**Background**

People who have lost the use of one hand, mostly after a stroke, need to open and close it many times a day, at home and without a therapist. The buyer wants a hand rehabilitation robotic glove for a weak right hand, which can follow the movements of the healthy left one. The buyer moulds plastic and rubber components and has a small sewing room. It can't blow-mould soft plastics, and skilled hand work is scarce. Cost matters: this is a middle-priced home product, at 20,000 sets a year.

**Goals**

- Bend each finger by at least 160° over its three joints and the thumb by 90°, and straighten them again, powered both ways.
- Close the whole hand within 5 s.
- Help each digit to hold 0.1 kg at its tip.
- Let the user leave out any digit, without tools.
- Close and open the weak hand when the healthy hand closes and opens.

**Constraints**

- An adult hand about 190 mm long, with fingertips up to 18 mm wide and 14 mm thick.
- At most 200 g on the weak hand, and 800 g for the set without its adapter.
- Anything on the table fits in 170 x 135 x 75 mm with its plugs in, the charger's aside.
- Two hours of use away from the mains. It charges from the buyer's 9.5 V, 2 A adapter, with a 5.5 x 2.1 mm plug.
- A stop or a loss of power frees the hand. The stop must not depend on software, nor the limit on closing force on electronics.
- It survives a fall of 750 mm from a table, a hand that leans on it with 100 N, a 30 N tug on whatever feeds the glove, and 20 N on any hand control.
- Used indoors, against sweating skin.

---

**What the hand asks for**

A weight of 0.1 kg at a fingertip, 93 mm from the knuckle's hinge line, asks 0.98 N x 93 mm = 0.09 N m. The hand's own stiffness comes on top, so I aim for 0.15 N m. I allow 60, 80 and 45° at a finger's joints, 185° in all, and 45 and 60° at the thumb's.

**Design decisions**

1. **Air, with the pump on the table.** Small motors on the hand would need rigid hinges in line with 14 joints that differ from wearer to wearer. Pull cords would lie in the palm, between hand and cup, and need a second set to open. Air needs neither. Pump and battery weigh 88 + 101 = 189 g, which alone nearly uses up the 200 g, so they stand on the table behind a 1.2 m hose.

2. **Bellows above, cloth below.** A bellows lies on the back of each digit, its axis 12.5 mm above the cloth. Pressure lengthens it, the cloth holds its underside back, and the digit curls. Suction straightens it; a plain cloth bladder would collapse instead. The folds run from 9.5 to 16.5 mm in diameter, with a 0.6 mm wall. Their mean diameter of 12.4 mm gives 120 mm², so 1 bar gives 12 N and 12 N x 12.5 mm = 0.15 N m. A 13 mm crest, sitting 1.75 mm lower, would give 0.096 N m and leave almost nothing for a stiff hand. The controller closes the hand with 1.2 bar, for 0.18 N m, because with 1 bar a bent finger would fall just short.

3. **One bellows for each joint.** A whole finger is 112 mm long, too long for a core that must be held and then drawn from the folds. So there are two lengths, 48 and 32 mm between joins: 4 and 10 to a glove. They are injection-moulded in a PP/EPDM thermoplastic elastomer of 80 Shore A and pushed warm off a solid core with air. Their 8.3 mm roots must stretch over its 15.3 mm ridges, to be proved on a trial tool. It welds to the polypropylene end fittings, so no glue has to hold air.

4. **Cloth that stretches with the fist.** A finger's own axis lies 9.75 mm under the cloth, so 185° draws 3.23 x 9.75 = 31.5 mm of extra length. Blanks and knuckle tongues are 2 mm neoprene laminate that gives 45% at about 6 N. On the index 88 mm lie free between the tacks: 36%. On the little finger it is 75 mm: 42%.

5. **Seats and collars that snap.** Nylon seats are tacked to the cloth like buttons every 16 mm, and acetal collars snap over them and hold the plain bands of the bellows. At a fingertip the thrust at 1.3 bar is 15.6 N. Its moment of 195 N mm over tacks 12 mm apart pulls with 16 N, shared by two tack holes. Two pegs through the cloth help to take the thrust.

6. **A hand valve for each digit.** Five more solenoids at 0.2 A could draw 7.4 W, and run time could fall to 22.2 Wh / 18 W = 1.2 h. A quarter-turn plug draws nothing and shows its state. It turns in a nitrile liner squeezed from 1 to 0.8 mm. A plain plug, shut on a curled digit, would keep it curled through a stop. So a groove in the plug's side, 1.6 mm wide and 0.6 mm deep, then leads from the digit past the liner's end to the room. A 20 N push, 11 mm out, puts about 27 N on each stop, or 9 MPa, if both bear alike.

7. **Two solenoid valves that fail open.** One valve's common port is the glove's line, the other's is the room. At rest both lie on the pump's inlet, so the glove is open to the room past the pump. Switch one on and the hand closes; switch on the other and it opens. A spring relief valve at 1.3 bar limits the force. A rocker switch cuts the motor rail whatever the controller does.

8. **The healthy hand as the switch.** A thin knitted glove carries a 74 mm bend sensor over the knuckle and middle joint of one finger. A sensor on every finger would add wires for nothing, since one pump moves all open digits together.

9. **A low table unit.** The 64 mm pump lies at the rear and the 68 mm pack at the front, with the valves between and the boards above. That gives 120 x 114 x 65 mm. The housing is ABS, 2.2 mm thick with 1.5° of draft. The top is screwed on from below through four towers, which help the rim to carry a leaning hand: even if one took all of the 100 N, the top's pillar of 19 mm² on it would see 5 MPa. On four feet under the floor, about 7 N on the side rim would tip the unit. So it stands on a rubber ring close under its walls, and the housing's lower edge is rounded by only 1.5 mm. Gaps in the ring let air to the vents in the floor.

**How the pieces are made**

- Rigid plastics are injection-moulded; 20,000 sets carry the tools. Small side features are pins on slides.
- Valve liners, the pump's sleeve and the foot ring are moulded in rubber.
- Flat cloth, tapes, foam and the touch panel are cut on steel-rule dies. Pockets and the knitted glove are formed over pads.
- The valve bracket and pump band are stamped from 1 mm galvanised steel.
- The two circuit boards have their components placed and soldered.
- Pump, solenoid valves, relief valve, pack, sockets, switch, tubes, sensors and screws are bought.
- Branch tubes are 5 x 3 mm and the hose 7 x 4 mm, all pushed on barbs. Leads have keyed plugs; the charging and mirror leads use other series, so they fit no other header. The pump's, valves' and stop switch's leads can still be swapped, and need plugs that differ.

**Assembly and service**

1. Sew wrap, tongues, blanks, tapes and strap together, tack on the seats, then sew on the pockets.
2. Weld each digit's bellows to its end fittings and leak test it. Add the valve, so that the dot on its handle points to the bellows when shut. Test again: open, it must hold air; shut, it must empty the digit and still hold the line. Lay the actuator on its seats and snap on collars and caps.
3. Weld the air distributor, shut it in its box, bond that to the wrap and push on the tubes.
4. Glue the foot ring under the housing. Fit the sockets and the switch in the housing's walls, and the valve block, pump, battery and power board from above. Plug in the leads, then screw on the top.
5. Sew the bend sensor's lining into the knitted glove.
6. For service, four screws open the unit. The glove's hose comes off with a quarter turn.

**Check against the brief**

- *Bend of 160° and 90°:* the cloth allows it; the force at full bend is to be tested. On middle and ring finger the wrap, which isn't a stretch grade, runs 22 and 27 mm over the knuckle. The ring finger's full 185° would ask 47%, so its cloth locks near 176°. These seams across the knuckle are the price of a one-piece wrap. All this counts on cloth that slips along the finger: held still, the ring finger locks near 43 + 69 + 45 = 157°, and its seam must move back.
- *Opening under power:* 0.6 bar of suction gives about 0.09 N m; to be tested on stiff hands.
- *5 s:* to be tested. All five digits take about 150 mL of free air to 1 bar, and 30 mL more to 1.2 bar. A pump of 4 L/min would give a mean 44 mL/s and then only about 18 mL/s: 3.4 + 1.7 = 5.1 s, just too long for a stiff hand. The pump of 5 L/min takes 5.1 x 4/5 = 4.1 s.
- *0.1 kg a digit:* met from straight, 0.18 against 0.09 N m. At 80° on the middle joint I expect only a third of the torque. With 1 bar that would be about 0.05 N m, just short of 0.98 N x 53 mm = 0.052 N m. The little finger's knuckle, at 30° a section, might fall short too: about 0.075 N m against 0.98 N x 85 mm = 0.083 N m. The working pressure of 1.2 bar gives 1.2 x 0.05 = 0.06 and 1.2 x 0.075 = 0.09 N m, which leaves little for a stiff hand. To be tested; if it falls short, the folds must be wider.
- *Leaving out digits:* met. The valves' click is small against moulding scatter, so its feel is to be tested.
- *Following the other hand:* provided for the hand as a whole, not finger by finger; the switching is to be tested.
- *Hand size:* met for one size; pockets are 21 mm wide and 15.5 mm deep inside, 14 mm under their turned-in edges.
- *Mass:* about 140 g on the hand and 710 g for the set, as estimates; to be weighed.
- *Table space:* met, about 146 x 118 x 65 mm with the plugs in.
- *Two hours:* not shown. If the pump never pauses, it passes by only a twentieth, on a guessed current. At 5 L/min I expect it to draw 0.9 A x 5/4 = 1.13 A. Pump, one valve and the boards then draw 7.4 V x 1.43 A = 10.6 W, and cells of 3 Ah give 22.2 Wh / 10.6 W = 2.1 h. Cells of 2.2 Ah would give 16.3 Wh / 10.6 W = 1.5 h; if the pump draws more, 3.5 Ah is needed. To be tested.
- *Adapter:* the plug fits. Pump, both valves and boards take up to 1.13 + 0.4 + 0.1 = 1.63 A of its 2 A, so the charger must then keep to 0.37 A; its control has yet to be worked out. The diode between charge socket and stop switch runs hot with pump and both valves on in a warm room, the more so with a pump of 5 L/min; to be tested.
- *Release:* met. The solenoid valves at rest free the open digits, and the groove in its hand valve frees a digit that is shut off. From about 43 to 50° of the handle's turn a digit is open to line and room alike, so no position should trap it. That, and the liner's wear on the groove's edges, are to be tested.
- *Stop and force limit:* met, by the rocker switch and the relief valve. That the relief valve stays tight at 1.2 bar is to be tested.
- *Fall:* to be tested. Ribs stop the pump's ends, and foam holds the pack.
- *100 N:* met on the towers, at 5 of the 40 MPa or so that ABS bears; the top itself is to be tested. The flat of the top, 112 x 106 mm, lies within the foot ring, 113.6 x 107.6 mm, so a hand on it can't tip the unit. The top's rounded edge overhangs the ring by 2.4 mm. At its very rim 100 N x 2.4 mm = 240 N mm is about all that the unit's weight can hold, 4.5 N x 54 mm = 243 N mm; to be tested. Any give in the ring uses that up, so the top's edge must come in.
- *30 N tug:* the plug's lugs hold, at 30 N / 2.4 mm² = 12.5 MPa where they bear, and acetal yields near 60; the hose's grip on its barbs and a pull from the side are to be tested.
- *20 N on a handle:* met at the stops, at 9 MPa, or 19 if one bears alone, under half of ABS's strength; the soft tubes that hold the valve are to be tested, and so are the rocker switch and touch keys.
- *Sweat:* to be tested. The weak hand carries nothing electrical, and the bend sensor's tabs are sealed.
- *Distributor:* its sharp inside corners reach an estimated 7 MPa at relief pressure; to be tested for fatigue.
- *Many times a day:* the life of the bellows and their welds isn't shown. The buyer must name the cycles, to be run on samples.
- *Cost:* not costed, nor is the hand work timed: 37 seats to tack and 19 bellows welds a glove. Both are due before release.

design.py (build123d, millimetres) builds the pieces and their assembly, and ends with product, the parts list, where each made piece names the folder of its shop programs. Its other words: bodies: what moves as one, the first standing still; joins: how the copies of a body hold; joints: a tree, each at 0 in the pose drawn; stops: copies that meet at the end of a range; cables: drawn only; order: each copy with the way it comes from, and how far; show: about six seconds of the product at work; stands: false if it is held, hung or bolted down; mounted: what a wall, door or bench holds; slings: cloth or cord fast to two bodies; yearly: how many are made in a year; spec: the ratings, loads, sizes and flows of such a product; drives: what moves each axis; tools: tool points with their payload. Part 1 of 3:

FILE: design.py
"""Pneumatic hand rehabilitation set: powered glove for the right hand, pump unit, mirror glove for the left hand."""

import functools
import math

from build123d import *


GLOVE = Location(Plane((-194, 278, 232), x_dir=(0, 0, 1), z_dir=(0, -1, 0)))
MIRROR = Location(Plane((154, 303, 226.5), x_dir=(0, 0, 1), z_dir=(0, -1, 0))) * Rot(0, 0, 8)

# Actuators: ribbed sections between smooth bands; at each band a collar snaps on a seat that is sewn to the cloth
PITCH = 16  # band to band
LIFT = 12.5  # axis of the bellows above the cloth
BAND_W, BAND_D = 5.5, 14
FOLDS, CREST_D = 4, 16.5
ROOT_D, BELLOWS_WALL, FOLD_R = 9.5, 0.6, 0.25  # a fold opens to 8.3; 40 degrees a section, with the stretch of the cloth, ask 7.9
LAP = 4.5  # a neck lies so far over the next bellows or over a spigot, and is heat-welded to it on a mandrel
NECK_GRIP = 0.2  # by so much a neck is stretched over what goes into it, and squeezed by its collar
SOLE_L, SOLE_W, SOLE_T, SOLE_R, SEAT_WALL = 7, 17, 1.2, 1.5, 1.2
TACK_D, TACKS = 1.4, [(x, y) for x in (-1.5, 1.5) for y in (-6.5, 6.5)]  # a seat is tacked on like a button, through two holes in each wing
END_SOLE, END_TACKS = 5.5, [(x, y) for x in (-9, 3) for y in (-2.5, 2.5)]
PEG_D, PEG_EYE, PEG_Y = 2.8, 3, 4.5  # two pegs under the seat at a fingertip stand in punched eyes, and bear the thrust with its tacks
HOOK, HOOK_H, SNAP_PLAY = 0.6, 1.5, 0.1
CAP_L, CAP_D, CAP_WALL = 14, 15, 1.2
CAP_LEAN = 3  # of a cap's lower edge, where the mould shuts off
CAP_END = CAP_L - BAND_W / 2
SPIGOT_D = 5.5  # stub of an end fitting
END_FLANGE_D, END_FLANGE_T, FLANGE_TAPER, WAIST_D, FITTING_WALL = 11, 1.2, 0.1, 6, 1.2  # an end fitting lies with its waist in the fork of an end seat
FORK_T, FORK_H, GUSSET_H, CATCH, CATCH_Z, CATCH_H = 2, LIFT + 3, 7, 0.7, 3, 2
FORK_X = -(LAP / 2 + END_FLANGE_T + SNAP_PLAY + FORK_T / 2)
DRAFT = 0.75

KNUCKLE, JOINT = 3, 2
SPANS = {
    "thumb": [KNUCKLE, JOINT],
    "index": [KNUCKLE, JOINT, JOINT],
    "middle": [KNUCKLE, JOINT, JOINT],
    "ring": [KNUCKLE, JOINT, JOINT],
    "little": [JOINT, JOINT, JOINT],
}
# Name, range, degrees a second
FINGER_JOINTS = [("knuckle", 60, 30), ("middle joint", 80, 40), ("end joint", 45, 25)]
THUMB_JOINTS = [("knuckle", 45, 25), ("end joint", 60, 30)]
WORKING_BAR, RELIEF_BAR = 1.2, 1.3
PISTON_AREA = 120  # of a bellows, mm2
TORQUE = PISTON_AREA * WORKING_BAR / 10 * LIFT / 1000  # N m about the cloth
NARROW_INLET = ("thumb", "little")
SHUT = ("middle", "ring", "little")
PINCH = 0.55  # the share of their travel at which thumb and index meet
MIDDLE_ROOT = Pos(78.5, 15.5) * Rot(0, 0, 3)
RING_ROOT = Pos(71, -7.5) * Rot(0, 0, -6)
LITTLE_ROOT = Pos(57, -32) * Rot(0, 0, -13)
VALVE_ROLL = {"thumb": 55, "index": -20}  # these two valves are turned on their tubes
INDEX_ACROSS = 14  # from the start of the wrap's first roll
THUMB_DOWN, THUMB_BACK, THUMB_TURN = 9, 2, 13  # on the wrap's thumb facet

# Cloth. Tongues and blue blanks are neoprene faced with stretch knit, cut with the stretch along the digit; they give 45% at 6 N, and then the knit locks.
# A finger's axis lies 9.75 under the cloth, so a fist of 185 degrees draws 31.5 out of the 88 that lie free between the tacks: 36%
CLOTH, POCKET_T, TAPE_T, KNIT = 2, 1.5, 1, 0.5
STRIP_W, WAIST_W, TIP_L, SEAM_GAP = 24, 20, 18, 0.3
SEAM = 6  # one cloth lies so far over another where they are lapped
TONGUE_L = 40  # the black cloth over the knuckle of index and little finger
THUMB_BELLY, BELLY_R = 12, 50
LITTLE_ASIDE = 2.5  # the little finger's cloth lies toward the ring finger
LITTLE_EDGE = STRIP_W / 2 + LITTLE_ASIDE + SEAM_GAP
POCKET_DEEP, POCKET_R, POCKET_LAP, SEAM_R, SKIVE = 15.5, 8.5, 1, 2, 1
POCKET_EDGE = STRIP_W / 2 - SEAM_R - SEAM
SLIT_AT, SLIT_L, SLIT_W = 6.5, 10, 4
WRIST_END, HEEL_END, WRIST_DEEP = -24, 36, 41
BLUE_SEAM = Pos(99, 0) * Rot(0, 0, -4)  # runs along Y
WEB_FOOT, WEB_CROTCH = 3, (139, 2)  # the middle line of the web between middle and ring finger
INDEX_LINE, INDEX_ROLL, INDEX_R = Pos(69, 23.5) * Rot(0, 0, 101), 3, 12
THUMB_LINE, THUMB_ROLL, THUMB_R = INDEX_LINE * Pos(23, 23) * Rot(0, 0, 14), 58, 8
SIDE_LINE, SIDE_R, PALM_R, THENAR_R = LITTLE_ROOT * Pos(0, -4) * Rot(0, 0, -90), 7, 12, 8
STRAP_W, STRAP_R, STRAP_END, STRAP_SKEW = 20, 5, (-12, -16), 40
STRAP_SLEEVE_L, STRAP_SLEEVE_AT = 40, Pos(28.5, 6.5) * Rot(0, 0, 119)
WRIST_TAPE, STRAP_TAPE = (34, 22), (20, 14)

# Barbs: shank, ridge, bore, length, nose; tubes: outside, bore
BARB, HOSE_BARB, UNIT_BARB = (3.5, 3.9, 1.6, 5, 2.7), (4.6, 5, 2.4, 7, 3.6), (3.2, 3.6, 1.6, 5, 2.3)
BARB_LEAD = 0.6  # the nose is chamfered to less than the bore of its tube
TUBE, HOSE, UNIT_TUBE = (5, 3), (7, 4), (5, 2.5)
LINK = 10.5  # a short tube, shoulder to shoulder

# Hand valves
BARREL_D, BARREL_H, VALVE_SHOULDER = 10, 10, 5.2
SEAT_D, SEAT_FLOOR, PLUG_D, PLUG_PORT, PLUG_PLAY = 6.6, 1.4, 5, 1.8, 0.3
LINER_T, LINER_L, LINER_PORT, LINER_KEY = 1, 5.6, 2.4, (1.2, 7.6)  # squeezed to 0.8 between seat and plug
NECK_D, BEAD, BEAD_L, BEAD_W, PLUG_SLOT = 4.2, 0.35, 1.4, 3.2, 1.6
PLUG_VENT = (1.6, 0.6)  # a groove, wide and deep: when shut, it opens the digit to the room past the liner's end
PLUG_DOT = (1.2, 3.1)  # on the handle, over the groove: across, off the axis
RING_D, RING_T = 8, 2
STOP_H, LUG_ANGLE = 2.2, 30
PAWL_W, PAWL_T, PAWL_Z, PAWL_GAP = 2.4, 0.8, 2.8, 0.1  # a pawl under each wing clicks over a ridge before either stop
RIDGE_R, RIDGE_Z, RIDGE_ANGLE, CLICK = 0.55, 3.6, 8, 0.2  # the ridge bends the pawl by 0.2, under 3% of strain, and asks 4 N at the wing
HUB_D, HUB_H, WING_L, WING_W, WING_H = 10, 3.8, 26, 5, 3

# Manifold
BOX_W, BOX_L, BOX_H, BOX_R, BOX_WALL = 62, 31, 13, 2.5, 1.5
NOTCH_W, NOTCH_TOP, NOTCH_DEEP = 34, 18, 7
PORT_PITCH, PORT_Z, FLANGE_D, FLANGE_T, STUB_D, PORT_PLAY = 17, BOX_H / 2, 6.8, 1.1, 5.6, 0.2
FRONT_PORTS = {digit: (1.5 - k) * PORT_PITCH for k, digit in enumerate(("index", "middle", "ring", "little"))}
REAR_PORT = 1.5 * PORT_PITCH
GALLERY_W, GALLERY_GAP, GALLERY_WALL, GALLERY_TOP, LID_T = 8, 1.8, 1.2, 9.8, 1.2
DIRECTOR_W, DIRECTOR_H = 0.66, 0.4  # the ridge that melts in the ultrasonic weld
BOX_SCREWS, BOX_SEAT, BOX_BOSS_Z = [(-17, 0)], 2.4, 4
DRIVER_EYE = 5  # in the wrap, under that screw

# Pump unit
UNIT_W, UNIT_D, UNIT_R, UNIT_WALL, UNIT_DRAFT = 120, 114, 38, 2.2, 1.5
BOTTOM_Z, BOTTOM_R, RIM_Z, TOP_Z = 2.4, 1.5, 61, 65
FLOOR_Z = BOTTOM_Z + UNIT_WALL
FRAME_INSET, FRAME_EDGE, FRAME_T, LIP_H, LIP_T = 0.8, 3, 3, 3, 1.4  # bears a hand that leans on it with 100 N
PANEL_INSET, PANEL_T, PANEL_PLAY, LIP_PLAY = 5, 1.5, 0.35, 0.3
PANEL_Z = TOP_Z - PANEL_T
FOOT_INSET, FOOT_W, FOOT_GAP = 3.2, 3, (24, 1.5)  # a ring, wider than the flat of the top; a gap in the middle of each side, long and high
VENTS, VENT_L, VENT_W = [(x, -4) for x in (8, 13, 18, 23, 28)], 12, 1.6
BIG_SCREW, SMALL_SCREW = (2.9, 9.5, 5.5, 2.4), (2.2, 6.5, 4.2, 1.8)  # tapping screws: thread, length, head, its height
BOSS_D, PILOT, PILOT_FLOOR, CLEAR = 6, 2.3, FLOOR_Z - 0.6, 3.4
SMALL_BOSS_D, SMALL_PILOT, SMALL_CLEAR = 4.6, 1.7, 2.6
TOWERS = [(side * x, y) for side in (-1, 1) for x, y in ((47, -20), (42, 38))]  # the top is screwed on from below
TOWER_Z, TOWER_D, TOWER_BORE = 52, 9.2, 6.4
RAIL_Z, JACK_Z = 34.5, 20
JACK_BODY, JACK_OFF, JACK_NECK = (9, 10.5, 10), -0.75, 4.5
INLET_X, STOP_X, INLET_Z = -12, 12, 48  # charging socket and stop switch in the rear wall
ROCKER_HOLE, ROCKER_BEZEL, ROCKER_LIP, ROCKER_DEEP, ROCKER_D, ROCKER_TIP = 15, 18, 1.8, 12, 12.2, 10  # round rocker switch
ROCKER_TAB, ROCKER_TABS = (4.8, 0.8, 7), [(0, -3.5), (0, 3.5)]
SOCKET_THREAD, SOCKET_THROAT, SOCKET_BORE, SOCKET_DEEP, SOCKET_FLANGE = 10, 6.6, 5.7, 11, (12, 1.2)
SOCKET_L, SOCKET_KEYS = 13, (2, 1.6, 11.4)  # two keys sit in notches of the wall: long, wide, across both
GRIP_D, GRIP_L, GRIP_CORE, GRIP_RIBS, RIB_GAP = 11, 13, 6.6, 5, 1
STEM_L, GROOVE_D, GROOVE_W, GROOVE_AT = 10, 4.15, 1.4, 7.5  # for an O-ring 4 x 1, squeezed 22%
BAYONET_D, BAYONET_W, BAYONET_AT, BAYONET_L = 7.8, 2, 1.6, 1.6
NUB_R, NUB_ANGLE, NUB_BITE = 0.6, 22, 0.15  # each lug clicks past a nub before its stop

# Inside the pump unit
TEE = 4  # centre to shoulder
ELBOW = TEE + LINK  # legs of a tube that is bent square
DECK = TEE + ELBOW  # one solenoid valve above the other
COIL, COIL_HEAD, COIL_PORT, COIL_X = (20, 15, 14), 7, 3.6, 7.5
COIL_HOLES = [(-16, 4.5), (-4, 4.5)]  # M2
TEE_TURN, RELIEF_RUN, SILENCER_L = 13, 3, 7
PUMP_AT, HEAD_D, HEAD_L, MOTOR_D, MOTOR_L = (-30, 26.5, RAIL_Z - DECK / 2), 30, 26, 28, 38
SLEEVE_X, SLEEVE_L, SLEEVE_T, SLEEVE_TIGHT = 15, 26, 2.5, 1
EAR_Y, EAR_Z, EAR_T, EAR_W, EAR_BOSS_D = 22, 14, 3, 8, 7
EAR_HOLE, EAR_SEAT = 5, EAR_Z + 2.6  # the pump's band seats on a spigot through the rubber ear
PUMP_BAND_W, PUMP_BAND_T, PUMP_BAND_R, PUMP_BAND_TAIL = 14, 1, 1, 3.8
BUFFER_Y, BUFFER_Z, BUFFER_T, BUFFER_GAP = 37, 32, 1.2, 1.5  # a rib from each rear tower to an end of the pump stops it in a fall
BRACKET_T, BRACKET_R, BRACKET_W, BRACKET_FOOT, BRACKET_Z, BRACKET_TOP = 1, 1, 26, 9.5, 13.2, 43
BRACKET_AT = (COIL_X - BRACKET_W / 2 - 0.5, COIL[1] / 2 - COIL_PORT, BRACKET_Z)
BRACKET_HOLES = [(-7, 5.5), (7, 5.5)]
PACK, PACK_Y, PACK_Z, PACK_PLAY = (68, 37, 19), -32, FLOOR_Z + 4, 1  # two 18650 cells
PAD = (56, 18, 6)  # foam under the cells, squeezed to 4
CLAMP_T, CLAMP_Z, CLAMP_SCREW, LEAD_Y = 1.8, 16, 42, 15.7
CLAMP_EAR, CLAMP_EAR_T, GUSSET_T = 10.4, 3, 1.5
BOARD_T = 1.6
POWER_BOARD, POWER_Z, POWER_HOLES = (68, 36), 35.5, [(x, y) for x in (-30, 30) for y in (-14, 14)]
CONTROL_BOARD, CONTROL_Z, CONTROL_HOLES = (70, 74), 54.4, [(-31, -19), (31, -19), (-31, 33), (31, 33)]
KEYS, KEY_D = [(-27, -30), (-9, -30), (9, -30), (27, -30), (0, -16)], 8
DIGITS_AT, DIGITS = (2, 2), (40.2, 12.8)
LAMPS, LAMP_WELL = [(-19, 14), (-19, 22), (19, 14), (19, 22), (0, 18), (-24, 2)], (3, 4.6)
MASK, MASK_Y, MASK_T = (58, 36), 11, 1.2
# JST headers by series: pitch, length beyond the outer poles, depth, height, height with the plug
JST = {"PH": (2, 3.9, 4.5, 6, 8), "XH": (2.5, 4.9, 5.75, 7, 9.8), "ZH": (1.5, 3, 3.5, 4.5, 5.6)}
PH_PITCH, PH_PLUG = JST["PH"][0], JST["PH"][-1]
# Poles, place on the board, turn
HEADERS = {
    "battery": (3, (-20, 14), 0),
    "suction valve": (2, (-10.5, 14), 0),
    "pressure valve": (2, (-2, 14), 0),
    "pump": (2, (6.5, 14), 0),
    "mirror": (2, (15, 14), 0),
    "charger": (2, (30, -3.5), 90),
    "stop switch": (2, (30, 5), 90),
    "link": (8, (-12, -14), 0),
}
SERIES = {name: "PH" for name in HEADERS} | {"charger": "XH", "mirror": "ZH"}  # these two leads fit no other header
CONTROL_HEADER = (-12, 33)  # underneath
SENSOR_AT, SENSOR, SENSOR_PORT = (19, -10), (7, 7, 3.5), (3, 10, 1)  # XGZP6859A on the power board; its upright port: across, height of the tip, bore
SENSOR_ELBOW, SENSOR_LINE_Z, JOINER_L = (9.5, 9), 50.5, 2  # the elbow's legs; its tube passes under the control board

# Mirror glove: along the hand, its two edges, half its thickness
PALM_ROWS = [(0, -29, 26, 19), (16, -32, 26.5, 19), (32, -36, 30.5, 18), (48, -40.5, 35, 17), (64, -44.5, 38, 16.5), (80, -47, 40, 15.5), (96, -47, 39, 13), (111, -45, 28, 9), (124, -36, 8, 3.5)]
# along the hand, across it, radius
STALLS = [
    [(72, 25, 8), (90, 29.5, 10), (108, 35.5, 10), (128, 42, 9.5), (146, 48, 9)],
    [(72, 6, 9), (98, 8.5, 11), (120, 12.5, 11), (146, 20, 10.5), (175, 21.5, 10)],
    [(72, -11, 9), (100, -12.5, 11.5), (126, -13, 11), (154, -11.5, 11), (182, -6, 10.5)],
    [(72, -29, 9), (98, -34, 11.5), (122, -37.5, 11.5), (150, -41.5, 11), (180, -42.5, 9.5)],
    [(40, -20, 10), (58, -34, 13), (78, -48, 12), (100, -60, 10), (126, -72, 8.5)],
]
CUFF_SEAM, CUFF_BEAD_W, CUFF_BEAD = 1, 7, 0.8  # the seam's row of the palm, and the bead that it raises
WELT_W, WELT = 13, [(80, -13.5, 13.5), (92, -14, 14.4), (108, -14.5, 11.6), (126, -15, 10.9), (154, -13.5, 10.9), (174, -9.5, 8.6)]  # down the back of the middle finger: along, across, height
THUMB_WEB, CROTCH_LEAN = [(74, -39, 10), (90, -45, 8), (104, -49, 6.5)], 40
# A lining is sewn inside the back, from the cuff to the end of the welt; in its channel lie the bend sensor and its wires
LINING_W, CHANNEL_W, CHANNEL_Y = 21, 9, -12.5
CHANNEL = [(12.5, 13.2), (30, 13.9), (66, 12.7), (92, 10.6), (110, 8.1), (160, 7.2)]  # its floor: along, height
CHANNEL_R = 40
BEND_SENSOR, BEND_SENSOR_AT, BEND_TABS = (74, 6.35, 0.5), 80, 2.54  # over the knuckle and the middle joint; its tip slides in the channel
SHRINK = (16, 7.4, 2)  # seals the soldered tabs
WIRE_D, SIGNAL_D = 1.2, 1  # of the leads; of the ribbon and the mirror socket's lead
ANCHOR_AT, ANCHOR_ROLL, ANCHOR_D, ANCHOR_L, ANCHOR_TAB, CORD_D = (0, -10, 14.4), 13, 5.5, 12, (11, 1.1), 3

# Corners of the thumb's tube, on the glove, and of the hose and the mirror glove's cord, across the table
THUMB_LOOP = [(-68, 38, -14)]
HOSE_WAY = [(-150, 266, 132), (-123, 255, 50), (-86, 262, 3.5), (20, 300, 3.5), (5, 400, 3.5), (-100, 398, 3.5), (-147, 315, 3.5), (-165, 205, 3.5), (-118, 152, 3.5), (-10, 168, 3.5), (85, 125, 3.5), (131, 75, 8), (131, 0, 27)]
CORD_WAY = [(167, 286, 208), (183, 286, 190), (180, 290, 172), (155, 302, 151), (128, 314, 118), (107, 320, 105), (86, 326, 115), (75, 332, 112), (83, 335, 58), (82, 340, 20), (78, 378, 5), (70, 432, 3), (46, 440, 2), (36, 390, 2), (52, 320, 3), (86, 240, 14), (100, 140, 43), (111, 110, 34), (124, 108, 18), (141, 80, 4), (152, 50, 2), (160, 24, 3), (166, 8, 12), (150, -4, 23), (120, -4, 20)]


# Shared shapes


def spot(frame, x=0, y=0, z=0):
    return (frame * Pos(x, y, z)).position


def flat_spot(frame, x, y, *radius):
    point = spot(frame, x, y)
    return (point.X, point.Y, *radius)


def contour(corners):
    """A flat outline from corners (x, y) or (x, y, radius)."""
    with BuildSketch() as sketch:
        Polygon(*[corner[:2] for corner in corners], align=None)
        for x, y, radius in (corner for corner in corners if len(corner) > 2):
            fillet(sketch.vertices().sort_by_distance((x, y, 0))[0], radius)
    return sketch.sketch


def turned(profile):
    """A solid round the X axis from (x, radius) points."""
    with BuildPart() as part:
        with BuildSketch():
            Polygon((profile[0][0], 0), *profile, (profile[-1][0], 0), align=None)
        revolve(axis=Axis.X)
    return part.part


def rod(d, x0, x1):
    return turned([(x0, d / 2), (x1, d / 2)])


def barb_profile(barb, shoulder):
    shank, ridge, _, length, nose = barb
    return [(shoulder, shank / 2), (shoulder + 0.45 * length, shank / 2), (shoulder + 0.5 * length, ridge / 2), (shoulder + length - BARB_LEAD, shank / 2), (shoulder + length, nose / 2)]


def nipple(barb, stub_d, start, shoulder):
    """A stub along X that ends in a barb."""
    return turned([(start, stub_d / 2), (shoulder, stub_d / 2), *barb_profile(barb, shoulder)])


def post(d, z_tip, z_root):
    """A round boss, d across at its tip, that widens toward its root by the draft."""
    with BuildPart() as part:
        with BuildSketch(Plane.XY.offset(z_tip)):
            Circle(d / 2)
        with BuildSketch(Plane.XY.offset(z_root)):
            Circle(d / 2 + abs(z_root - z_tip) * math.tan(math.radians(DRAFT)))
        loft()
    return part.part


def block(w, d, radius, z_tip, z_root, draft=DRAFT):
    """A block with round corners, w by d at its tip, that widens toward its root by the draft."""
    grow = abs(z_root - z_tip) * math.tan(math.radians(draft))
    with BuildPart() as part:
        with BuildSketch(Plane.XY.offset(z_root)):
            RectangleRounded(w + 2 * grow, d + 2 * grow, radius + grow)
        extrude(amount=abs(z_root - z_tip), dir=(0, 0, math.copysign(1, z_tip - z_root)), taper=draft)
    return part.part


def hose(size, start, end, corners=(), leads=None, grip=5.5):
    """A tube pushed on two barbs: start and end are frames at their shoulders, X toward the barb's tip. It takes each corner in the widest arc that fits."""
    leads = leads or [grip + (spot(end, grip) - spot(start, grip)).length / 4] * 2
    points = [spot(start, grip), spot(start, leads[0]), *map(Vector, corners), spot(end, leads[1]), spot(end, grip)]
    legs = [b - a for a, b in zip(points, points[1:])]
    turns = [0, *(math.tan(math.radians(a.get_angle(b)) / 2) for a, b in zip(legs, legs[1:])), 0]
    fits = [0.97 * leg.length / (a + b + 1e-9) for leg, a, b in zip(legs, turns, turns[1:])]
    with BuildPart() as part:
        with BuildLine() as path:
            last = start.position
            for k in (k for k in range(1, len(points) - 1) if turns[k] > 1e-4):
                reach, before, after = min(fits[k - 1], fits[k]) * turns[k], legs[k - 1].normalized(), legs[k].normalized()
                Line(last, points[k] - before * reach)
                last = points[k] + after * reach
                TangentArc(points[k] - before * reach, last, tangent=before)
            Line(last, end.position)
        with BuildSketch(Plane(start.position, z_dir=start.x_axis.direction)):
            Circle(size[0] / 2)
            Circle(size[1] / 2, mode=Mode.SUBTRACT)
        sweep(path=path.line, clean=False)
    return part.part


BACK = Rot(0, 0, 180)
UPRIGHT = Rot(0, -90, 0)  # X becomes Z
ON_FLOOR = (Align.CENTER, Align.CENTER, Align.MIN)


# Cloth that is cut flat and rolled round the hand. A roll is (its start line in the flat, X outward; angle toward the palm; inner radius).


def arc(radius, angle):
    return Pos(0, 0, -radius) * Rot(0, angle, 0) * Pos(0, 0, radius)


def rolled(angle, radius, thick, share=1):
    return arc(radius + thick if angle > 0 else -radius, angle * share)


def allowance(angle, radius, thick):
    return math.radians(abs(angle)) * (radius + thick / 2)


def creases(chain, thick=CLOTH):
    """Start and end of each roll, as (frame in the flat, frame on the hand)."""
    move, out = Location(), []
    for line, angle, radius in chain:
        end = (line * Pos(allowance(angle, radius, thick), 0, 0), move * line * rolled(angle, radius, thick))
        out += [(line, move * line), end]
        move = end[1] * end[0].inverse()
    return out


def crease_spot(crease, x):
    """The point of a crease, in the flat, that comes to lie at x along the hand."""
    flat, worn = crease
    return flat_spot(flat, 0, (x - worn.position.X) / worn.y_axis.direction.X)


def unrolled(crease, x, y, *radius):
    """The point of the flat that comes to lie at x, y on the level face beyond a crease."""
    flat, worn = crease
    return flat_spot(flat * worn.inverse() * Pos(0, 0, worn.position.Z), x, y, *radius)


def part_of(face, line, side):
    found = face & (line * Pos(side * 300, 0, 0) * Face.make_rect(600, 600))
    return Compound(found.faces()) if found and found.faces() else None


def cloth(corners, thick, *chains):
    base, slabs, rolls = contour(corners), [], []
    for chain in chains:
        rest, base, move = part_of(base, chain[0][0], 1), part_of(base, chain[0][0], -1), Location()
        for k, (line, angle, radius) in enumerate(chain):
            if k and (flat := part_of(rest, line, -1)):
                slabs.append((move, flat))
            length, sections = allowance(angle, radius, thick), []
            for share in (n / 8 for n in range(9)):
                x = min(max(share * length, 1e-4), length - 1e-4)
                cut = (line.inverse() * rest & Edge.make_line((x, -300), (x, 300))).vertices()
                y0, y1 = min(v.Y for v in cut), max(v.Y for v in cut)
                sections.append(rolled(angle, radius, thick, share) * Wire.make_polygon([(0, y0, 0), (0, y1, 0), (0, y1, -thick), (0, y0, -thick)]))
            rolls.append(move * line * Solid.make_loft(sections))
            rest = part_of(rest, line * Pos(length, 0, 0), 1)
            move = move * line * rolled(angle, radius, thick) * Pos(-length, 0, 0) * line.inverse()
        if rest:
            slabs.append((move, rest))
    if base:
        slabs.append((Location(), base))
    solids = rolls + [move * Solid.extrude(face, (0, 0, -thick)) for move, flat in slabs for face in flat.faces()]
    with BuildPart() as part:
        add(solids[0].fuse(*solids[1:], tol=1e-3) if len(solids) > 1 else solids[0])
    return part.part


# The wrap's rolls, and the digits that stand on it

RADIAL = [(INDEX_LINE, INDEX_ROLL, INDEX_R), (THUMB_LINE, THUMB_ROLL, THUMB_R)]
INDEX_FACET, THUMB_FACET = creases(RADIAL)[1], creases(RADIAL)[3]
FALL = Vector(-THUMB_FACET[1].x_axis.direction.Z, -THUMB_FACET[1].y_axis.direction.Z)
SLOPE = math.degrees(math.asin(FALL.length))
FACET_W = (WRIST_DEEP - (THENAR_R + CLOTH) * (1 + math.cos(math.radians(SLOPE))) + THUMB_FACET[1].position.Z) / FALL.length
RADIAL.append((THUMB_FACET[0] * Rot(0, 0, math.degrees(math.atan2(FALL.Y, FALL.X))) * Pos(FACET_W, 0, 0), 180 - SLOPE, THENAR_R))
FLAP_DEEP = WRIST_DEEP + TAPE_T + CLOTH
ULNAR = [(SIDE_LINE, 90, SIDE_R), (SIDE_LINE * Pos(allowance(90, SIDE_R, CLOTH) + FLAP_DEEP - SIDE_R - PALM_R - 2 * CLOTH, 0, 0), 90, PALM_R)]
INDEX_SEAT = Pos(INDEX_ACROSS - allowance(INDEX_ROLL, INDEX_R, CLOTH), 0, 0) * Rot(0, 0, -90)
THUMB_SEAT = Pos(THUMB_DOWN, THUMB_BACK, 0) * Rot(0, 0, THUMB_TURN - 90)
ROOTS = {"thumb": THUMB_FACET[1] * THUMB_SEAT, "index": INDEX_FACET[1] * INDEX_SEAT, "middle": MIDDLE_ROOT, "ring": RING_ROOT, "little": LITTLE_ROOT}


def valve_place(digit):
    return ROOTS[digit] * Pos(-CAP_END - LINK - VALVE_SHOULDER, 0, LIFT) * Rot(VALVE_ROLL.get(digit, 0), 0, 0)


# Bellows. One is moulded for each joint, as long as its core can be held and drawn; the welds lie under the collars

FOLD = (PITCH - BAND_W) / FOLDS
INLET_D = ROOT_D - 2 * BELLOWS_WALL + NECK_GRIP  # what goes into the wide neck
TIP_D = INLET_D - 2 * BELLOWS_WALL + NECK_GRIP  # and into the narrow one


def fold_section(wall):
    """One fold from root to root, down to the axis: of the skin, or of the room behind a wall."""
    low, high = ROOT_D / 2 + FOLD_R, CREST_D / 2 - FOLD_R - BELLOWS_WALL
    root_r, crest_r = FOLD_R + wall, FOLD_R + BELLOWS_WALL - wall
    lean = math.atan2(high - low, FOLD / 2) + math.asin((root_r + crest_r) / math.hypot(high - low, FOLD / 2))
    root = (-FOLD / 2, low - root_r)
    foot = (root_r * math.sin(lean) - FOLD / 2, low - root_r * math.cos(lean))
    shoulder = (-crest_r * math.sin(lean), high + crest_r * math.cos(lean))
    with BuildSketch() as section:
        with BuildLine():
            Polyline((0, 0), (-FOLD / 2, 0), root)
            RadiusArc(root, foot, -root_r)
            Line(foot, shoulder)
            RadiusArc(shoulder, (0, high + crest_r), crest_r)
            mirror(about=Plane.YZ)
        make_face()
    return section.sketch


def corrugated(sections, wall=0, past=0):
    """The skin, or the room behind a wall, from the wide neck to the narrow one, which fits into the next bellows."""
    fold, neck, end = fold_section(wall), ROOT_D / 2 - wall, sections * PITCH
    start, step, tip, narrow = -LAP / 2 - past, end - LAP / 2 - 0.4 * wall, end + LAP / 2 + past, INLET_D / 2 - wall
    with BuildPart() as part:
        with BuildSketch():
            Polygon((start, 0), (tip, 0), (tip, narrow), (step, narrow), (step - neck + narrow, neck), (start, neck), align=None)
            with Locations(*[(k * PITCH + BAND_W / 2 + (j + 0.5) * FOLD, 0) for k in range(sections) for j in range(FOLDS)]):
                add(fold)
        revolve(axis=Axis.X)
    return part.part


def bellows(sections):
    skin, room = corrugated(sections), corrugated(sections, BELLOWS_WALL)
    with BuildPart() as part:
        add(skin)
        add(room, mode=Mode.SUBTRACT)
    return part.part


def make_knuckle_bellows():
    return bellows(KNUCKLE)


def make_joint_bellows():
    return bellows(JOINT)


# End fittings: the spigot points along +X, into the neck


def fitting_skin(spigot_d):
    spigot, flange, waist, stub = spigot_d / 2, END_FLANGE_D / 2, WAIST_D / 2, SPIGOT_D / 2
    front, rear = FORK_X + FORK_T / 2 + SNAP_PLAY, FORK_X - FORK_T / 2 - SNAP_PLAY
    flanges = [[(x0, r0), (x0 + FLANGE_TAPER, flange), (x1 - FLANGE_TAPER, flange), (x1, r1)] for x0, r0, x1, r1 in ((rear - END_FLANGE_T, stub, rear, waist), (front, waist, -LAP / 2, spigot))]
    return turned([(-CAP_END, stub), *flanges[0], *flanges[1], (LAP / 2 - 0.6, spigot), (LAP / 2, spigot - 0.4)])


def fitting_room(spigot_d, reach=0):
    cup, throat = spigot_d / 2 - FITTING_WALL, SPIGOT_D / 2 - FITTING_WALL
    return turned([(FITTING_WALL - CAP_END, throat - 0.1), (-LAP / 2, throat + 0.05), (-LAP / 2, cup - 0.06), (LAP / 2, cup), (LAP / 2 + reach + 0.1, cup)])


def nipple_bore(reach=0):
    return rod(BARB[2], -CAP_END - BARB[3] - reach, FITTING_WALL - CAP_END)


def make_inlet_nipple():
    skin, barb = fitting_skin(INLET_D), BACK * turned(barb_profile(BARB, CAP_END))
    rooms = [fitting_room(INLET_D), nipple_bore()]
    with BuildPart() as part:
        add([skin, barb])
        add(rooms, mode=Mode.SUBTRACT)
    return part.part


def make_tip_plug():
    skin, room = fitting_skin(TIP_D), fitting_room(TIP_D)
    with BuildPart() as plug:
        add(skin)
        add(room, mode=Mode.SUBTRACT)
    return plug.part


# Seats, collars and caps

SEAT_H, SEAT_W = LIFT - ROOT_D / 2, ROOT_D - NECK_GRIP - SNAP_PLAY
LEDGE_Z, POCKET_Z, POCKET_L = SEAT_H - SEAT_WALL, SOLE_T + 0.2, BAND_W - 2 * SEAT_WALL
FORK_W = CAP_D - 2 * CAP_WALL - 4 * SNAP_PLAY


def tack_holes(spots, reach=0):
    with BuildPart() as holes:
        with BuildSketch(Plane.XY.offset(SOLE_T + 0.2)):
            with Locations(*spots):
                Circle(TACK_D / 2)
        extrude(amount=-SOLE_T - 0.3 - reach)
    return holes.part


def make_seat():
    """The neck lies on its block; the collar's hooks catch in a pocket on either side, and the wings are tacked to the cloth."""
    holes = tack_holes(TACKS)
    with BuildPart() as seat:
        with BuildSketch(Plane.XZ):
            Rectangle(SOLE_L, SOLE_T + 0.1, align=(Align.CENTER, Align.MIN))
        extrude(amount=SOLE_W / 2, taper=0.55)
        fillet(seat.edges().group_by(Axis.Y)[0].filter_by(Axis.Z), SOLE_R)
        with BuildSketch(Plane.XZ):
            Rectangle(BAND_W, SEAT_H, align=(Align.CENTER, Align.MIN))
        extrude(amount=SEAT_W / 2, taper=0.55)
        with BuildSketch(Plane.XZ.offset(SEAT_W / 2)):
            with Locations((0, (POCKET_Z + LEDGE_Z) / 2)):
                RectangleRounded(POCKET_L, LEDGE_Z - POCKET_Z, 0.3)
        extrude(amount=(SEAT_WALL - SEAT_W) / 2, taper=DRAFT, mode=Mode.SUBTRACT)
        mirror(about=Plane.XZ)
        add(holes, mode=Mode.SUBTRACT)
    return seat.part


def arch(d, bottom):
    """Round over the bellows' axis, and straight down to a height."""
    with BuildSketch() as section:
        with BuildLine():
            Polyline((-d / 2, LIFT), (-d / 2, bottom), (d / 2, bottom), (d / 2, LIFT))
            ThreePointArc((d / 2, LIFT), (0, LIFT + d / 2), (-d / 2, LIFT))
        make_face()
    return Plane.YZ * section.sketch


def make_collar():
    inner, top = (SEAT_W + SNAP_PLAY) / 2, LEDGE_Z - SNAP_PLAY / 2
    band, bore = arch(BAND_D, top - HOOK_H), arch(2 * inner, 0)
    with BuildPart() as collar:
        extrude(band, amount=BAND_W / 2, both=True)
        chamfer(collar.edges().filter_by(Axis.X).group_by(Axis.Z)[0], 0.9)
        extrude(bore, amount=BAND_W / 2, both=True, mode=Mode.SUBTRACT)
        with BuildSketch(Plane.YZ):
            Polygon((inner, top - HOOK_H), (inner, top), (inner - HOOK, top), (inner - HOOK, top - 0.3), align=None)
            mirror(about=Plane.YZ)
        extrude(amount=POCKET_L / 2 - 0.3, both=True)
    return collar.part


def make_end_seat():
    """The fork takes the bellows' thrust, and two gussets spread it to the tacks at either end of the sole."""
    half, fork, plate, holes = FORK_W / 2, Plane.YZ.offset(FORK_X), Pos(FORK_X, 0, 0) * arch(FORK_W, 0), tack_holes(END_TACKS)
    with BuildPart() as seat:
        for end in (-CAP_END, END_SOLE):
            for plane, thick, high in ((fork, SEAT_WALL, GUSSET_H), (Plane.YZ.offset(end - math.copysign(CAP_WALL + 0.3, end)), SEAT_WALL - 0.2, SOLE_T)):
                with BuildSketch(plane):
                    with Locations((half - SEAT_WALL / 2, SOLE_T / 2)):
                        Rectangle(thick, high, align=(Align.CENTER, Align.MIN))
            loft()
            with BuildSketch(fork):
                Rectangle(FORK_W, SOLE_T + 0.15, align=(Align.CENTER, Align.MIN))
            extrude(amount=end - FORK_X, taper=0.55)
        extrude(plate, amount=FORK_T / 2, both=True)
        with BuildSketch(fork):
            Polygon((half, CATCH_Z), (half + CATCH, CATCH_Z), (half + CATCH, CATCH_Z + 0.3), (half, CATCH_Z + CATCH_H), align=None)
        extrude(amount=FORK_T / 2, both=True)
        mirror(about=Plane.XZ)
        with BuildSketch(fork):
            with Locations((0, FORK_H)):
                SlotCenterToCenter(2 * (FORK_H - LIFT), WAIST_D + SNAP_PLAY, rotation=90)
                Rectangle(FORK_W, FORK_W, align=(Align.CENTER, Align.MIN))
        extrude(amount=FORK_T / 2, both=True, mode=Mode.SUBTRACT)
        add(holes, mode=Mode.SUBTRACT)
    return seat.part


def make_tip_seat():
    plain = make_end_seat()
    with BuildPart() as seat:
        add(plain)
        with BuildSketch(Plane.XY.offset(SOLE_T / 2)):
            with Locations((FORK_X, -PEG_Y), (FORK_X, PEG_Y)):
                Circle(PEG_D / 2)
        extrude(amount=-SOLE_T / 2 - CLOTH)
        chamfer(seat.edges().group_by(Axis.Z)[0], 0.3)
    return seat.part


def hood_window(reach=1):
    """Takes a catch of the end seat."""
    with BuildPart() as window:
        with Locations((FORK_X, FORK_W / 2 - 1, CATCH_Z - SNAP_PLAY / 2)):
            Box(FORK_T + 2 * SNAP_PLAY, CAP_WALL + 2 + reach, CATCH_H + SNAP_PLAY, align=(Align.CENTER, Align.MIN, Align.MIN))
    return window.part


def hood_room(mouth, length):
    section = Pos(mouth, 0, 0) * arch(CAP_D - 2 * CAP_WALL, -CLOTH)
    with BuildPart() as room:
        extrude(section, amount=length, dir=(-1, 0, 0), taper=0.55)
    return room.part


def hood_edge(mouth):
    return Plane(Pos(mouth, 0, 0) * Rot(0, CAP_LEAN, 0))


def hood(mouth, length, end_wall=0):
    """Round on top and square below, open toward +X; it snaps over an end seat and keeps the fitting in the fork."""
    section, room, window = Pos(mouth, 0, 0) * arch(CAP_D, 0), hood_room(mouth, length - end_wall), hood_window()
    notch, sole = arch(SPIGOT_D + 2 * SNAP_PLAY, 0), SOLE_T + 2 * SNAP_PLAY
    with BuildPart() as part:
        extrude(section, amount=length, dir=(-1, 0, 0), taper=0.55)
        fillet(part.edges().group_by(Axis.X)[0].filter_by(Axis.Y, reverse=True), 0.8 if end_wall else 0.4)
        add([room, window, mirror(window, Plane.XZ, mode=Mode.PRIVATE)], mode=Mode.SUBTRACT)
        extrude(notch, amount=CAP_END, dir=(-1, 0, 0), mode=Mode.SUBTRACT)
        Box(2 * CAP_END, FORK_W + SNAP_PLAY, 2 * sole, mode=Mode.SUBTRACT)
        split(bisect_by=hood_edge(mouth))
    return part.part


def make_end_cap():
    return hood(BAND_W / 2, CAP_L, CAP_WALL)


def make_inlet_collar():
    return hood(FORK_X + BAND_W / 2, BAND_W)


# Hand valves: a greased plug with a cross hole turns a quarter in a rubber liner, between stops

SEAT_Z, HUB_Z = SEAT_FLOOR - BARREL_H / 2, BARREL_H / 2 + STOP_H + 0.1
RING_Z = -BARREL_H / 2 - 0.2
BEAD_Z = RING_Z - RING_T
LINER_PORT_Z = (BARB[2] - LINER_PORT) / 2  # it rises as the squeezed liner lengthens
LINER_D = (SEAT_D + PLUG_D) / 2


def sector(inner, outer, z0, z1, start, angle):
    with BuildPart() as part:
        with BuildSketch(Plane.XZ.rotated((0, 0, start))):
            Polygon((inner, z0), (outer, z0), (outer, z1), (inner, z1), align=None)
        revolve(axis=Axis.Z, revolution_arc=angle)
    return part.part


def valve_seat():
    half, eye = BARREL_H / 2, (PLUG_D + PLUG_PLAY) / 2
    bore = UPRIGHT * turned([(-half, eye), (SEAT_Z, eye + 0.02), (SEAT_Z, SEAT_D / 2 - 0.03), (half, SEAT_D / 2 + 0.06)])
    keyways = block(LINER_KEY[0] + 0.1, LINER_KEY[1], 0.3, SEAT_Z, half, 0.6)
    with BuildPart() as seat:
        add([bore, keyways])
    return seat.part


def make_valve_body():
    half, lean = BARREL_H / 2, 0.07
    barrel = UPRIGHT * turned([(-half, BARREL_D / 2 - lean), (0, BARREL_D / 2), (half, BARREL_D / 2 - lean)])
    stop = sector(SEAT_D / 2 + 0.1, BARREL_D / 2 - lean, half, half + STOP_H, 90 + LUG_ANGLE / 2, 90 - LUG_ANGLE)
    seat, port, bore = valve_seat(), nipple(BARB, TUBE[0], 0, VALVE_SHOULDER), rod(BARB[2], -20, 20)
    with BuildPart() as body:
        add([barrel, stop, BACK * stop, port, BACK * port])
        with BuildSketch():
            for start in (-RIDGE_ANGLE, RIDGE_ANGLE - 90):
                with PolarLocations(BARREL_D / 2 + PAWL_GAP + CLICK - RIDGE_R + 0.03, 2, start):
                    Circle(RIDGE_R)
        extrude(amount=RIDGE_Z, taper=0.55)
        add([seat, bore], mode=Mode.SUBTRACT)
    return body.part


def liner_bore():
    radius, top = (LINER_D - LINER_T) / 2, SEAT_Z + LINER_L
    return UPRIGHT * turned([(SEAT_Z, radius), (top - 0.3, radius), (top, radius + 0.15)])


def make_valve_liner():
    """Seals the ports."""
    bore, port = liner_bore(), Pos(0, 0, LINER_PORT_Z) * rod(LINER_PORT, -BARREL_D, BARREL_D)
    with BuildPart() as liner:
        with BuildSketch(Plane.XY.offset(SEAT_Z)):
            Circle((LINER_D + LINER_T) / 2)
            RectangleRounded(*LINER_KEY, 0.3)
        extrude(amount=LINER_L)
        add([bore, port], mode=Mode.SUBTRACT)
    return liner.part


def plug_hollow():
    return UPRIGHT * turned([(2.2, 1.2), (HUB_Z, 1.35), (HUB_Z + HUB_H, 1.9)])


def make_valve_plug():
    neck, plug_r, collar, tip = NECK_D / 2, PLUG_D / 2, (SEAT_D - PLUG_PLAY) / 2, BEAD_Z - BEAD_L
    shoulder, collar_z, slot_z = RING_Z + 0.15, BARREL_H / 2 - 0.8, SEAT_Z + 0.6
    stem = UPRIGHT * turned([(tip, neck - 0.2), (BEAD_Z, neck), (shoulder, neck), (shoulder, plug_r - 0.2), (shoulder + 0.6, plug_r), (collar_z, plug_r), (collar_z, collar), (HUB_Z, collar + 0.04)])
    bead = UPRIGHT * turned([(tip, neck - 0.2), (BEAD_Z - 0.3, neck + BEAD), (BEAD_Z, neck + BEAD)]) & Box(BEAD_W, 2 * PLUG_D, -2 * tip)
    lug = sector(2, BARREL_D / 2 - 0.1, BARREL_H / 2 + 0.3, HUB_Z, 90 - LUG_ANGLE / 2, LUG_ANGLE)
    hollow, port = plug_hollow(), rod(PLUG_PORT, -5, 5)
    nose = BARREL_D / 2 + PAWL_GAP - 0.04
    face = nose + CLICK + PAWL_GAP
    pawl = [(nose, 0.15), (face, 0.5), (face, PAWL_W / 2), (face + PAWL_T + 0.1, PAWL_W / 2)]
    with BuildPart() as plug:
        with BuildSketch(Plane.XY.offset(HUB_Z)):
            SlotOverall(WING_L, WING_W)
        extrude(amount=WING_H, taper=5)
        fillet(plug.edges().group_by(Axis.Z)[-1], 0.8)
        with BuildSketch(Plane.XY.offset(HUB_Z)):
            Circle(HUB_D / 2)
        extrude(amount=HUB_H, taper=3)
        fillet(plug.edges().group_by(Axis.Z)[-1], 0.7)
        with BuildSketch(Plane.XY.offset(HUB_Z)):
            Polygon(*pawl[::-1], *[(x, -y) for x, y in pawl], align=None)
            mirror(about=Plane.YZ)
        extrude(amount=HUB_Z - PAWL_Z, dir=(0, 0, -1), taper=0.55)
        add([stem, bead, lug, BACK * lug])
        add([hollow, port], mode=Mode.SUBTRACT)
        with Locations((0, PLUG_D / 2 - PLUG_VENT[1], -PLUG_PORT / 2)):
            Box(PLUG_VENT[0], 1, collar_z + PLUG_PORT / 2, align=(Align.CENTER, Align.MIN, Align.MIN), mode=Mode.SUBTRACT)
        with Locations((0, PLUG_DOT[1], HUB_Z + HUB_H)):
            Cylinder(PLUG_DOT[0] / 2, 0.6, mode=Mode.SUBTRACT)
        with BuildSketch(Plane.YZ):  # lets the beads spring through the ring
            with Locations((0, tip)):
                SlotOverall(2 * (slot_z - tip), PLUG_SLOT, rotation=90)
        extrude(amount=PLUG_D, both=True, mode=Mode.SUBTRACT)
    return plug.part


def make_valve_ring():
    with BuildPart() as ring:
        with BuildSketch():
            Circle(RING_D / 2)
            Circle(NECK_D / 2 + 0.05, mode=Mode.SUBTRACT)
        extrude(amount=RING_T)
    return ring.part


# Manifold: a welded distributor, shut in between base and cover

PORTS = [(Pos(0, y, PORT_Z), BARB) for y in FRONT_PORTS.values()] + [(Pos(-BOX_L, y, PORT_Z) * BACK, barb) for y, barb in ((REAR_PORT, BARB), (-REAR_PORT, HOSE_BARB))]
PORT_SHOULDER, LID_Z = PORT_PLAY + FLANGE_T, GALLERY_TOP + DIRECTOR_H


def box_plan(inset):
    half = [(0, BOX_W / 2, BOX_R), (-BOX_L, BOX_W / 2, BOX_R), (-BOX_L, NOTCH_W / 2, 5), (NOTCH_DEEP - BOX_L, NOTCH_TOP / 2, 5)]
    plan = contour(half + [(x, -y, radius) for x, y, radius in half[::-1]])
    with BuildSketch() as sketch:
        add(plan)
        if inset:
            offset(amount=-inset)
    return Pos(0, 0, PORT_Z) * sketch.sketch


def box_half(side, inset=0):
    plan = box_plan(inset)
    with BuildPart() as half:
        extrude(plan, amount=BOX_H / 2 - inset, dir=(0, 0, side), taper=1)
        if side > 0 and not inset:
            fillet(half.edges().group_by(Axis.Z)[-1], 1)
    return half.part


def port_notches():
    return [place * rod(STUB_D + 2 * PORT_PLAY, -BOX_WALL - 0.5, 1) for place, _ in PORTS]


def make_manifold_base():
    skin, room, notches = box_half(-1), box_half(-1, BOX_WALL), port_notches()
    boss, well = post(SMALL_SCREW[2] + 3.2, BOX_BOSS_Z, 1), post(SMALL_SCREW[2] + 0.4, BOX_SEAT, 0)
    with BuildPart() as base:
        add(skin)
        add([room, *notches], mode=Mode.SUBTRACT)
        with Locations(*BOX_SCREWS):
            add(boss)
            add(well, mode=Mode.SUBTRACT)
            Cylinder(SMALL_CLEAR / 2, BOX_H, mode=Mode.SUBTRACT)
    return base.part


def make_manifold_cover():
    skin, room, notches = box_half(1), box_half(1, BOX_WALL), port_notches()
    boss = post(SMALL_BOSS_D, BOX_BOSS_Z, BOX_H - 1)
    with BuildPart() as cover:
        add(skin)
        add([room, *notches], mode=Mode.SUBTRACT)
        with Locations(*BOX_SCREWS):
            add(boss)
            Cylinder(SMALL_PILOT / 2, 2 * (BOX_H - BOX_WALL), mode=Mode.SUBTRACT)
    return cover.part


def gallery_plan(inset, z):
    """A U: the bar feeds the four fingers, the legs reach the thumb's port and the hose's."""
    front, rear = -BOX_WALL - GALLERY_GAP - inset, BOX_WALL + GALLERY_GAP - BOX_L + inset
    bar, outer, inner = front - GALLERY_W + 2 * inset, REAR_PORT + GALLERY_W / 2 - 0.5 - inset, REAR_PORT - GALLERY_W / 2 + inset
    half = [(front, outer, 2 - inset), (rear, outer, 2 - inset), (rear, inner, 2 - inset), (bar, inner, 1 + inset)]
    return Pos(0, 0, z) * contour(half + [(x, -y, radius) for x, y, radius in half[::-1]])


def gallery_room(inset=GALLERY_WALL):
    plan = gallery_plan(inset, GALLERY_TOP)
    with BuildPart() as room:
        extrude(plan, amount=GALLERY_TOP - BOX_WALL - inset, dir=(0, 0, -1), taper=DRAFT)
    return room.part


def port_bores(reach=1):
    return [place * turned([(-BOX_WALL - GALLERY_GAP - 2, barb[2] / 2 - 0.08), (PORT_SHOULDER + barb[3], barb[2] / 2 + 0.05), (PORT_SHOULDER + barb[3] + reach, barb[2] / 2 + 0.05)]) for place, barb in PORTS]


def make_distributor():
    plan, room, bores = gallery_plan(0, PORT_Z), gallery_room(), port_bores()
    ports = [place * turned([(-BOX_WALL - GALLERY_GAP - 1.5, STUB_D / 2), (PORT_PLAY, STUB_D / 2), (PORT_PLAY, FLANGE_D / 2), (PORT_SHOULDER, FLANGE_D / 2), *barb_profile(barb, PORT_SHOULDER)]) for place, barb in PORTS]
    outer, inner = [gallery_plan((GALLERY_WALL + side * DIRECTOR_W) / 2, GALLERY_TOP) for side in (-1, 1)]
    with BuildPart() as part:
        extrude(plan, amount=GALLERY_TOP - PORT_Z, dir=(0, 0, 1), taper=DRAFT)
        extrude(plan, amount=PORT_Z - BOX_WALL, dir=(0, 0, -1), taper=DRAFT)
        extrude(outer, amount=DIRECTOR_H, dir=(0, 0, 1), taper=30)
        extrude(inner, amount=DIRECTOR_H, dir=(0, 0, 1), taper=-30, mode=Mode.SUBTRACT)
        add(ports)
        add([room, *bores], mode=Mode.SUBTRACT)
    return part.part

def make_distributor_lid():
    # It sits on the ridge as moulded; the weld sinks it by 0.3
    plate, step = gallery_plan(0.05, LID_Z), gallery_plan(GALLERY_WALL + 0.1, LID_Z)
    with BuildPart() as lid:
        extrude(plate, amount=LID_T, dir=(0, 0, 1), taper=3)
        extrude(step, amount=DIRECTOR_H + 0.6, dir=(0, 0, -1), taper=5)
    return lid.part


# Tubes


def short_tube(size):
    with BuildPart() as tube:
        with BuildSketch(Plane.YZ):
            Circle(size[0] / 2)
            Circle(size[1] / 2, mode=Mode.SUBTRACT)
        extrude(amount=LINK)
    return tube.part


def make_short_tube():
    return short_tube(TUBE)


def branch_tube(digit):
    valve = valve_place(digit) * BACK * Pos(VALVE_SHOULDER, 0, 0)
    if digit == "thumb":
        return hose(TUBE, valve, PORTS[4][0] * Pos(PORT_SHOULDER, 0, 0), THUMB_LOOP, (15, 35))
    return hose(TUBE, valve, Pos(PORT_SHOULDER, FRONT_PORTS[digit], PORT_Z), leads=(9.2, 8.2) if digit == "little" else None, grip=BARB[3])


def make_thumb_tube():
    return branch_tube("thumb")


def make_index_tube():
    return branch_tube("index")


def make_middle_tube():
    return branch_tube("middle")


def make_ring_tube():
    return branch_tube("ring")


def make_little_tube():
    return branch_tube("little")


# Cloth of the powered glove. Each pattern is (corners in the flat, thickness, chains of rolls).
# Each digit's blue cloth is one blank, butted to the black cloth under a zigzag seam; its stitches are not drawn
# The webs are slit between the fingers, so that each finger bends alone


def little_edge(s, *radius):
    return flat_spot(LITTLE_ROOT, s, LITTLE_EDGE, *radius)


def on_seam(root, y):
    """Where a line along a frame's X crosses the seam between black and blue cloth."""
    line = BLUE_SEAM.inverse() * root * Pos(0, y)
    return flat_spot(root, -line.position.X / line.x_axis.direction.X, y)


def wrap_pattern():
    radial, ulnar = creases(RADIAL), creases(ULNAR)
    thumb, roll_end = THUMB_FACET[0] * THUMB_SEAT, allowance(INDEX_ROLL, INDEX_R, CLOTH)
    seam_y = (INDEX_LINE.inverse() * Pos(*on_seam(INDEX_LINE * Rot(0, 0, -90), 0))).position.Y
    thumb_y = (THUMB_FACET[0].inverse() * thumb * Pos(0, -THUMB_DOWN / math.cos(math.radians(THUMB_TURN)))).position.Y
    thenar = (RADIAL[2][0].inverse() * thumb).position
    thenar_y = thenar.Y - thenar.X * (RADIAL[2][0].inverse() * thumb).y_axis.direction.Y / (RADIAL[2][0].inverse() * thumb).y_axis.direction.X
    corners = [
        *[crease_spot(crease, WRIST_END) for crease in radial],
        unrolled(radial[-1], WRIST_END, -10, 8), unrolled(radial[-1], HEEL_END - 12, -10, 12),
        crease_spot(radial[5], HEEL_END), flat_spot(RADIAL[2][0], 0, thenar_y), flat_spot(THUMB_FACET[0], 0, thumb_y), flat_spot(THUMB_LINE, -0.5, thumb_y - 2),
        flat_spot(INDEX_LINE, 24, 0), flat_spot(INDEX_LINE, roll_end + SEAM_GAP, 0), flat_spot(INDEX_LINE, roll_end + SEAM_GAP, seam_y), flat_spot(INDEX_LINE, 0, seam_y),
        on_seam(LITTLE_ROOT, LITTLE_EDGE), little_edge(30), little_edge(15), little_edge(0),
        flat_spot(SIDE_LINE, -0.5, 0), flat_spot(SIDE_LINE, 0, -0.5),
        crease_spot(ulnar[1], HEEL_END + 8), crease_spot(ulnar[2], HEEL_END + 2), crease_spot(ulnar[3], HEEL_END - 4),
        unrolled(ulnar[-1], 16, 22, 18), unrolled(ulnar[-1], WRIST_END, 22, 16),
        *[crease_spot(crease, WRIST_END) for crease in ulnar[::-1]],
    ]
    return corners, CLOTH, RADIAL, ULNAR


def strap_pattern():
    """Sewn under the wrap beside the index, round the web of the thumb and across the palm."""
    first = (Pos(10, 0, 0), 90 - INDEX_ROLL, STRAP_R)
    top = (STRAP_SEAT * creases([first])[1][1]).position.Z
    wall = FLAP_DEEP + TAPE_T + CLOTH + top - STRAP_R - CLOTH
    chain = [first, (first[0] * Pos(allowance(*first[1:], CLOTH) + wall, 0, 0), 90, STRAP_R)]
    flat, worn = creases(chain)[-1]
    end = Pos(*STRAP_END) * Rot(0, 0, STRAP_SKEW)
    tips = [unrolled((flat, STRAP_SEAT * worn), *flat_spot(end, 0, y), 8) for y in (STRAP_W / 2, -STRAP_W / 2)]
    return [(1, 0), flat_spot(flat, 14, 0, 12), tips[1], tips[0], flat_spot(flat, 4, STRAP_W, 3), (1, STRAP_W)], CLOTH, chain


STRAP_SEAT = INDEX_FACET[1] * Pos(0, 2, -CLOTH)


def sleeve_pattern():
    """Pads the strap across the palm: folded round it, with the seam down the middle of the outside."""
    half = STRAP_W / 2
    edge = 2 * half + allowance(180, CLOTH / 2, TAPE_T) - SEAM_GAP / 2
    corners = [(x * edge, y * STRAP_SLEEVE_L / 2) for x, y in ((-1, -1), (1, -1), (1, 1), (-1, 1))]
    return corners, TAPE_T, *[[(turn * Pos(half, 0, 0), 180, CLOTH / 2)] for turn in (Location(), BACK)]


# The frame of each digit in its blank's flat: the two panels are drawn on the wrap
FLATS = {digit: ROOTS[digit] if digit in ("middle", "ring") else Location() for digit in SPANS}
ASIDE = {digit: LITTLE_ASIDE * (digit == "little") for digit in SPANS}


def fingertip(digit):
    """A blank's corners from one side of the pocket's mouth round the tip to the other."""
    end, half = sum(SPANS[digit]) * PITCH, STRIP_W / 2
    mouth, tip = (end - JOINT * PITCH,), (end + TIP_L, half - 0.1)
    return [flat_spot(FLATS[digit], x, ASIDE[digit] + side * half, *radius) for side, (x, *radius) in ((-1, mouth), (-1, tip), (1, tip), (1, mouth))]


def peg_eyes(digit):
    return [flat_spot(FLATS[digit], sum(SPANS[digit]) * PITCH - FORK_X, y) for y in (-PEG_Y, PEG_Y)]


def thumb_panel_pattern():
    half = STRIP_W / 2
    return [(0, -half), (KNUCKLE * PITCH / 2, -half - THUMB_BELLY, BELLY_R), *fingertip("thumb")[:3], (0, half)], CLOTH


def index_tongue_pattern():
    right, waist = INDEX_SEAT.position.X - 2 * SEAM_GAP, WAIST_W / 2
    return [(0, -right), (TONGUE_L - PITCH / 2, -right), (TONGUE_L, -waist), (TONGUE_L, waist), (0, STRIP_W / 2)], CLOTH


def finger_strip_pattern():
    return [(TONGUE_L, -WAIST_W / 2), *fingertip("index"), (TONGUE_L, WAIST_W / 2)], CLOTH


def little_tongue_pattern():
    return [(x, LITTLE_ASIDE + side * STRIP_W / 2) for x, side in ((0, -1), (TONGUE_L, -1), (TONGUE_L, 1), (0, 1))], CLOTH


def little_strip_pattern():
    right, left = little_tongue_pattern()[0][1:3]
    return [right, *fingertip("little")[1:3], left], CLOTH


def half_web(side):
    """From the blue seam up the slit to the round of the crotch."""
    (x, y), gap = WEB_CROTCH, side * SEAM_GAP / 2
    return [on_seam(Location(), WEB_FOOT + gap), (x, y + gap), (x, y + side * 2.5, 2.5)]


def middle_panel_pattern():
    half = STRIP_W / 2
    corners = [
        *half_web(1), *fingertip("middle"),
        flat_spot(MIDDLE_ROOT, KNUCKLE * PITCH, WAIST_W / 2), flat_spot(MIDDLE_ROOT, 30, half + 4, 20), on_seam(MIDDLE_ROOT, half + 3),
    ]
    return corners, CLOTH


def ring_panel_pattern():
    waist = WAIST_W / 2
    corners = [
        on_seam(LITTLE_ROOT, LITTLE_EDGE), little_edge(58), flat_spot(RING_ROOT, 44.5, -waist - 1.7, 1), flat_spot(RING_ROOT, KNUCKLE * PITCH, -waist),
        *fingertip("ring"), *half_web(-1)[::-1],
    ]
    return corners, CLOTH


def tape_pattern(size):
    return [(x * size[0] / 2, y * size[1] / 2, 4) for x, y in ((-1, -1), (1, -1), (1, 1), (-1, 1))], TAPE_T


PATTERNS = {
    "hand_wrap": wrap_pattern,
    "palm_strap": strap_pattern,
    "middle_panel": middle_panel_pattern,
    "ring_panel": ring_panel_pattern,
    "thumb_panel": thumb_panel_pattern,
    "index_tongue": index_tongue_pattern,
    "finger_strip": finger_strip_pattern,
    "little_tongue": little_tongue_pattern,
    "little_strip": little_strip_pattern,
    "strap_sleeve": sleeve_pattern,
    "wrist_tape": lambda: tape_pattern(WRIST_TAPE),
    "strap_tape": lambda: tape_pattern(STRAP_TAPE),
}


def make_hand_wrap():
    sheet = cloth(*PATTERNS["hand_wrap"]())
    with BuildPart() as wrap:
        add(sheet)
        with Locations(*BOX_SCREWS):
            Cylinder(DRIVER_EYE / 2, 3 * CLOTH, mode=Mode.SUBTRACT)
    return wrap.part


def make_palm_strap():
    return cloth(*PATTERNS["palm_strap"]())


def make_strap_sleeve():
    return cloth(*PATTERNS["strap_sleeve"]())


def blue_blank(pattern, digit):
    sheet = cloth(*PATTERNS[pattern]())
    with BuildPart() as blank:
        add(sheet)
        with Locations(*peg_eyes(digit)):
            Cylinder(PEG_EYE / 2, 3 * CLOTH, mode=Mode.SUBTRACT)
    return blank.part


def make_thumb_panel():
    return blue_blank("thumb_panel", "thumb")


def make_finger_strip():
    return blue_blank("finger_strip", "index")
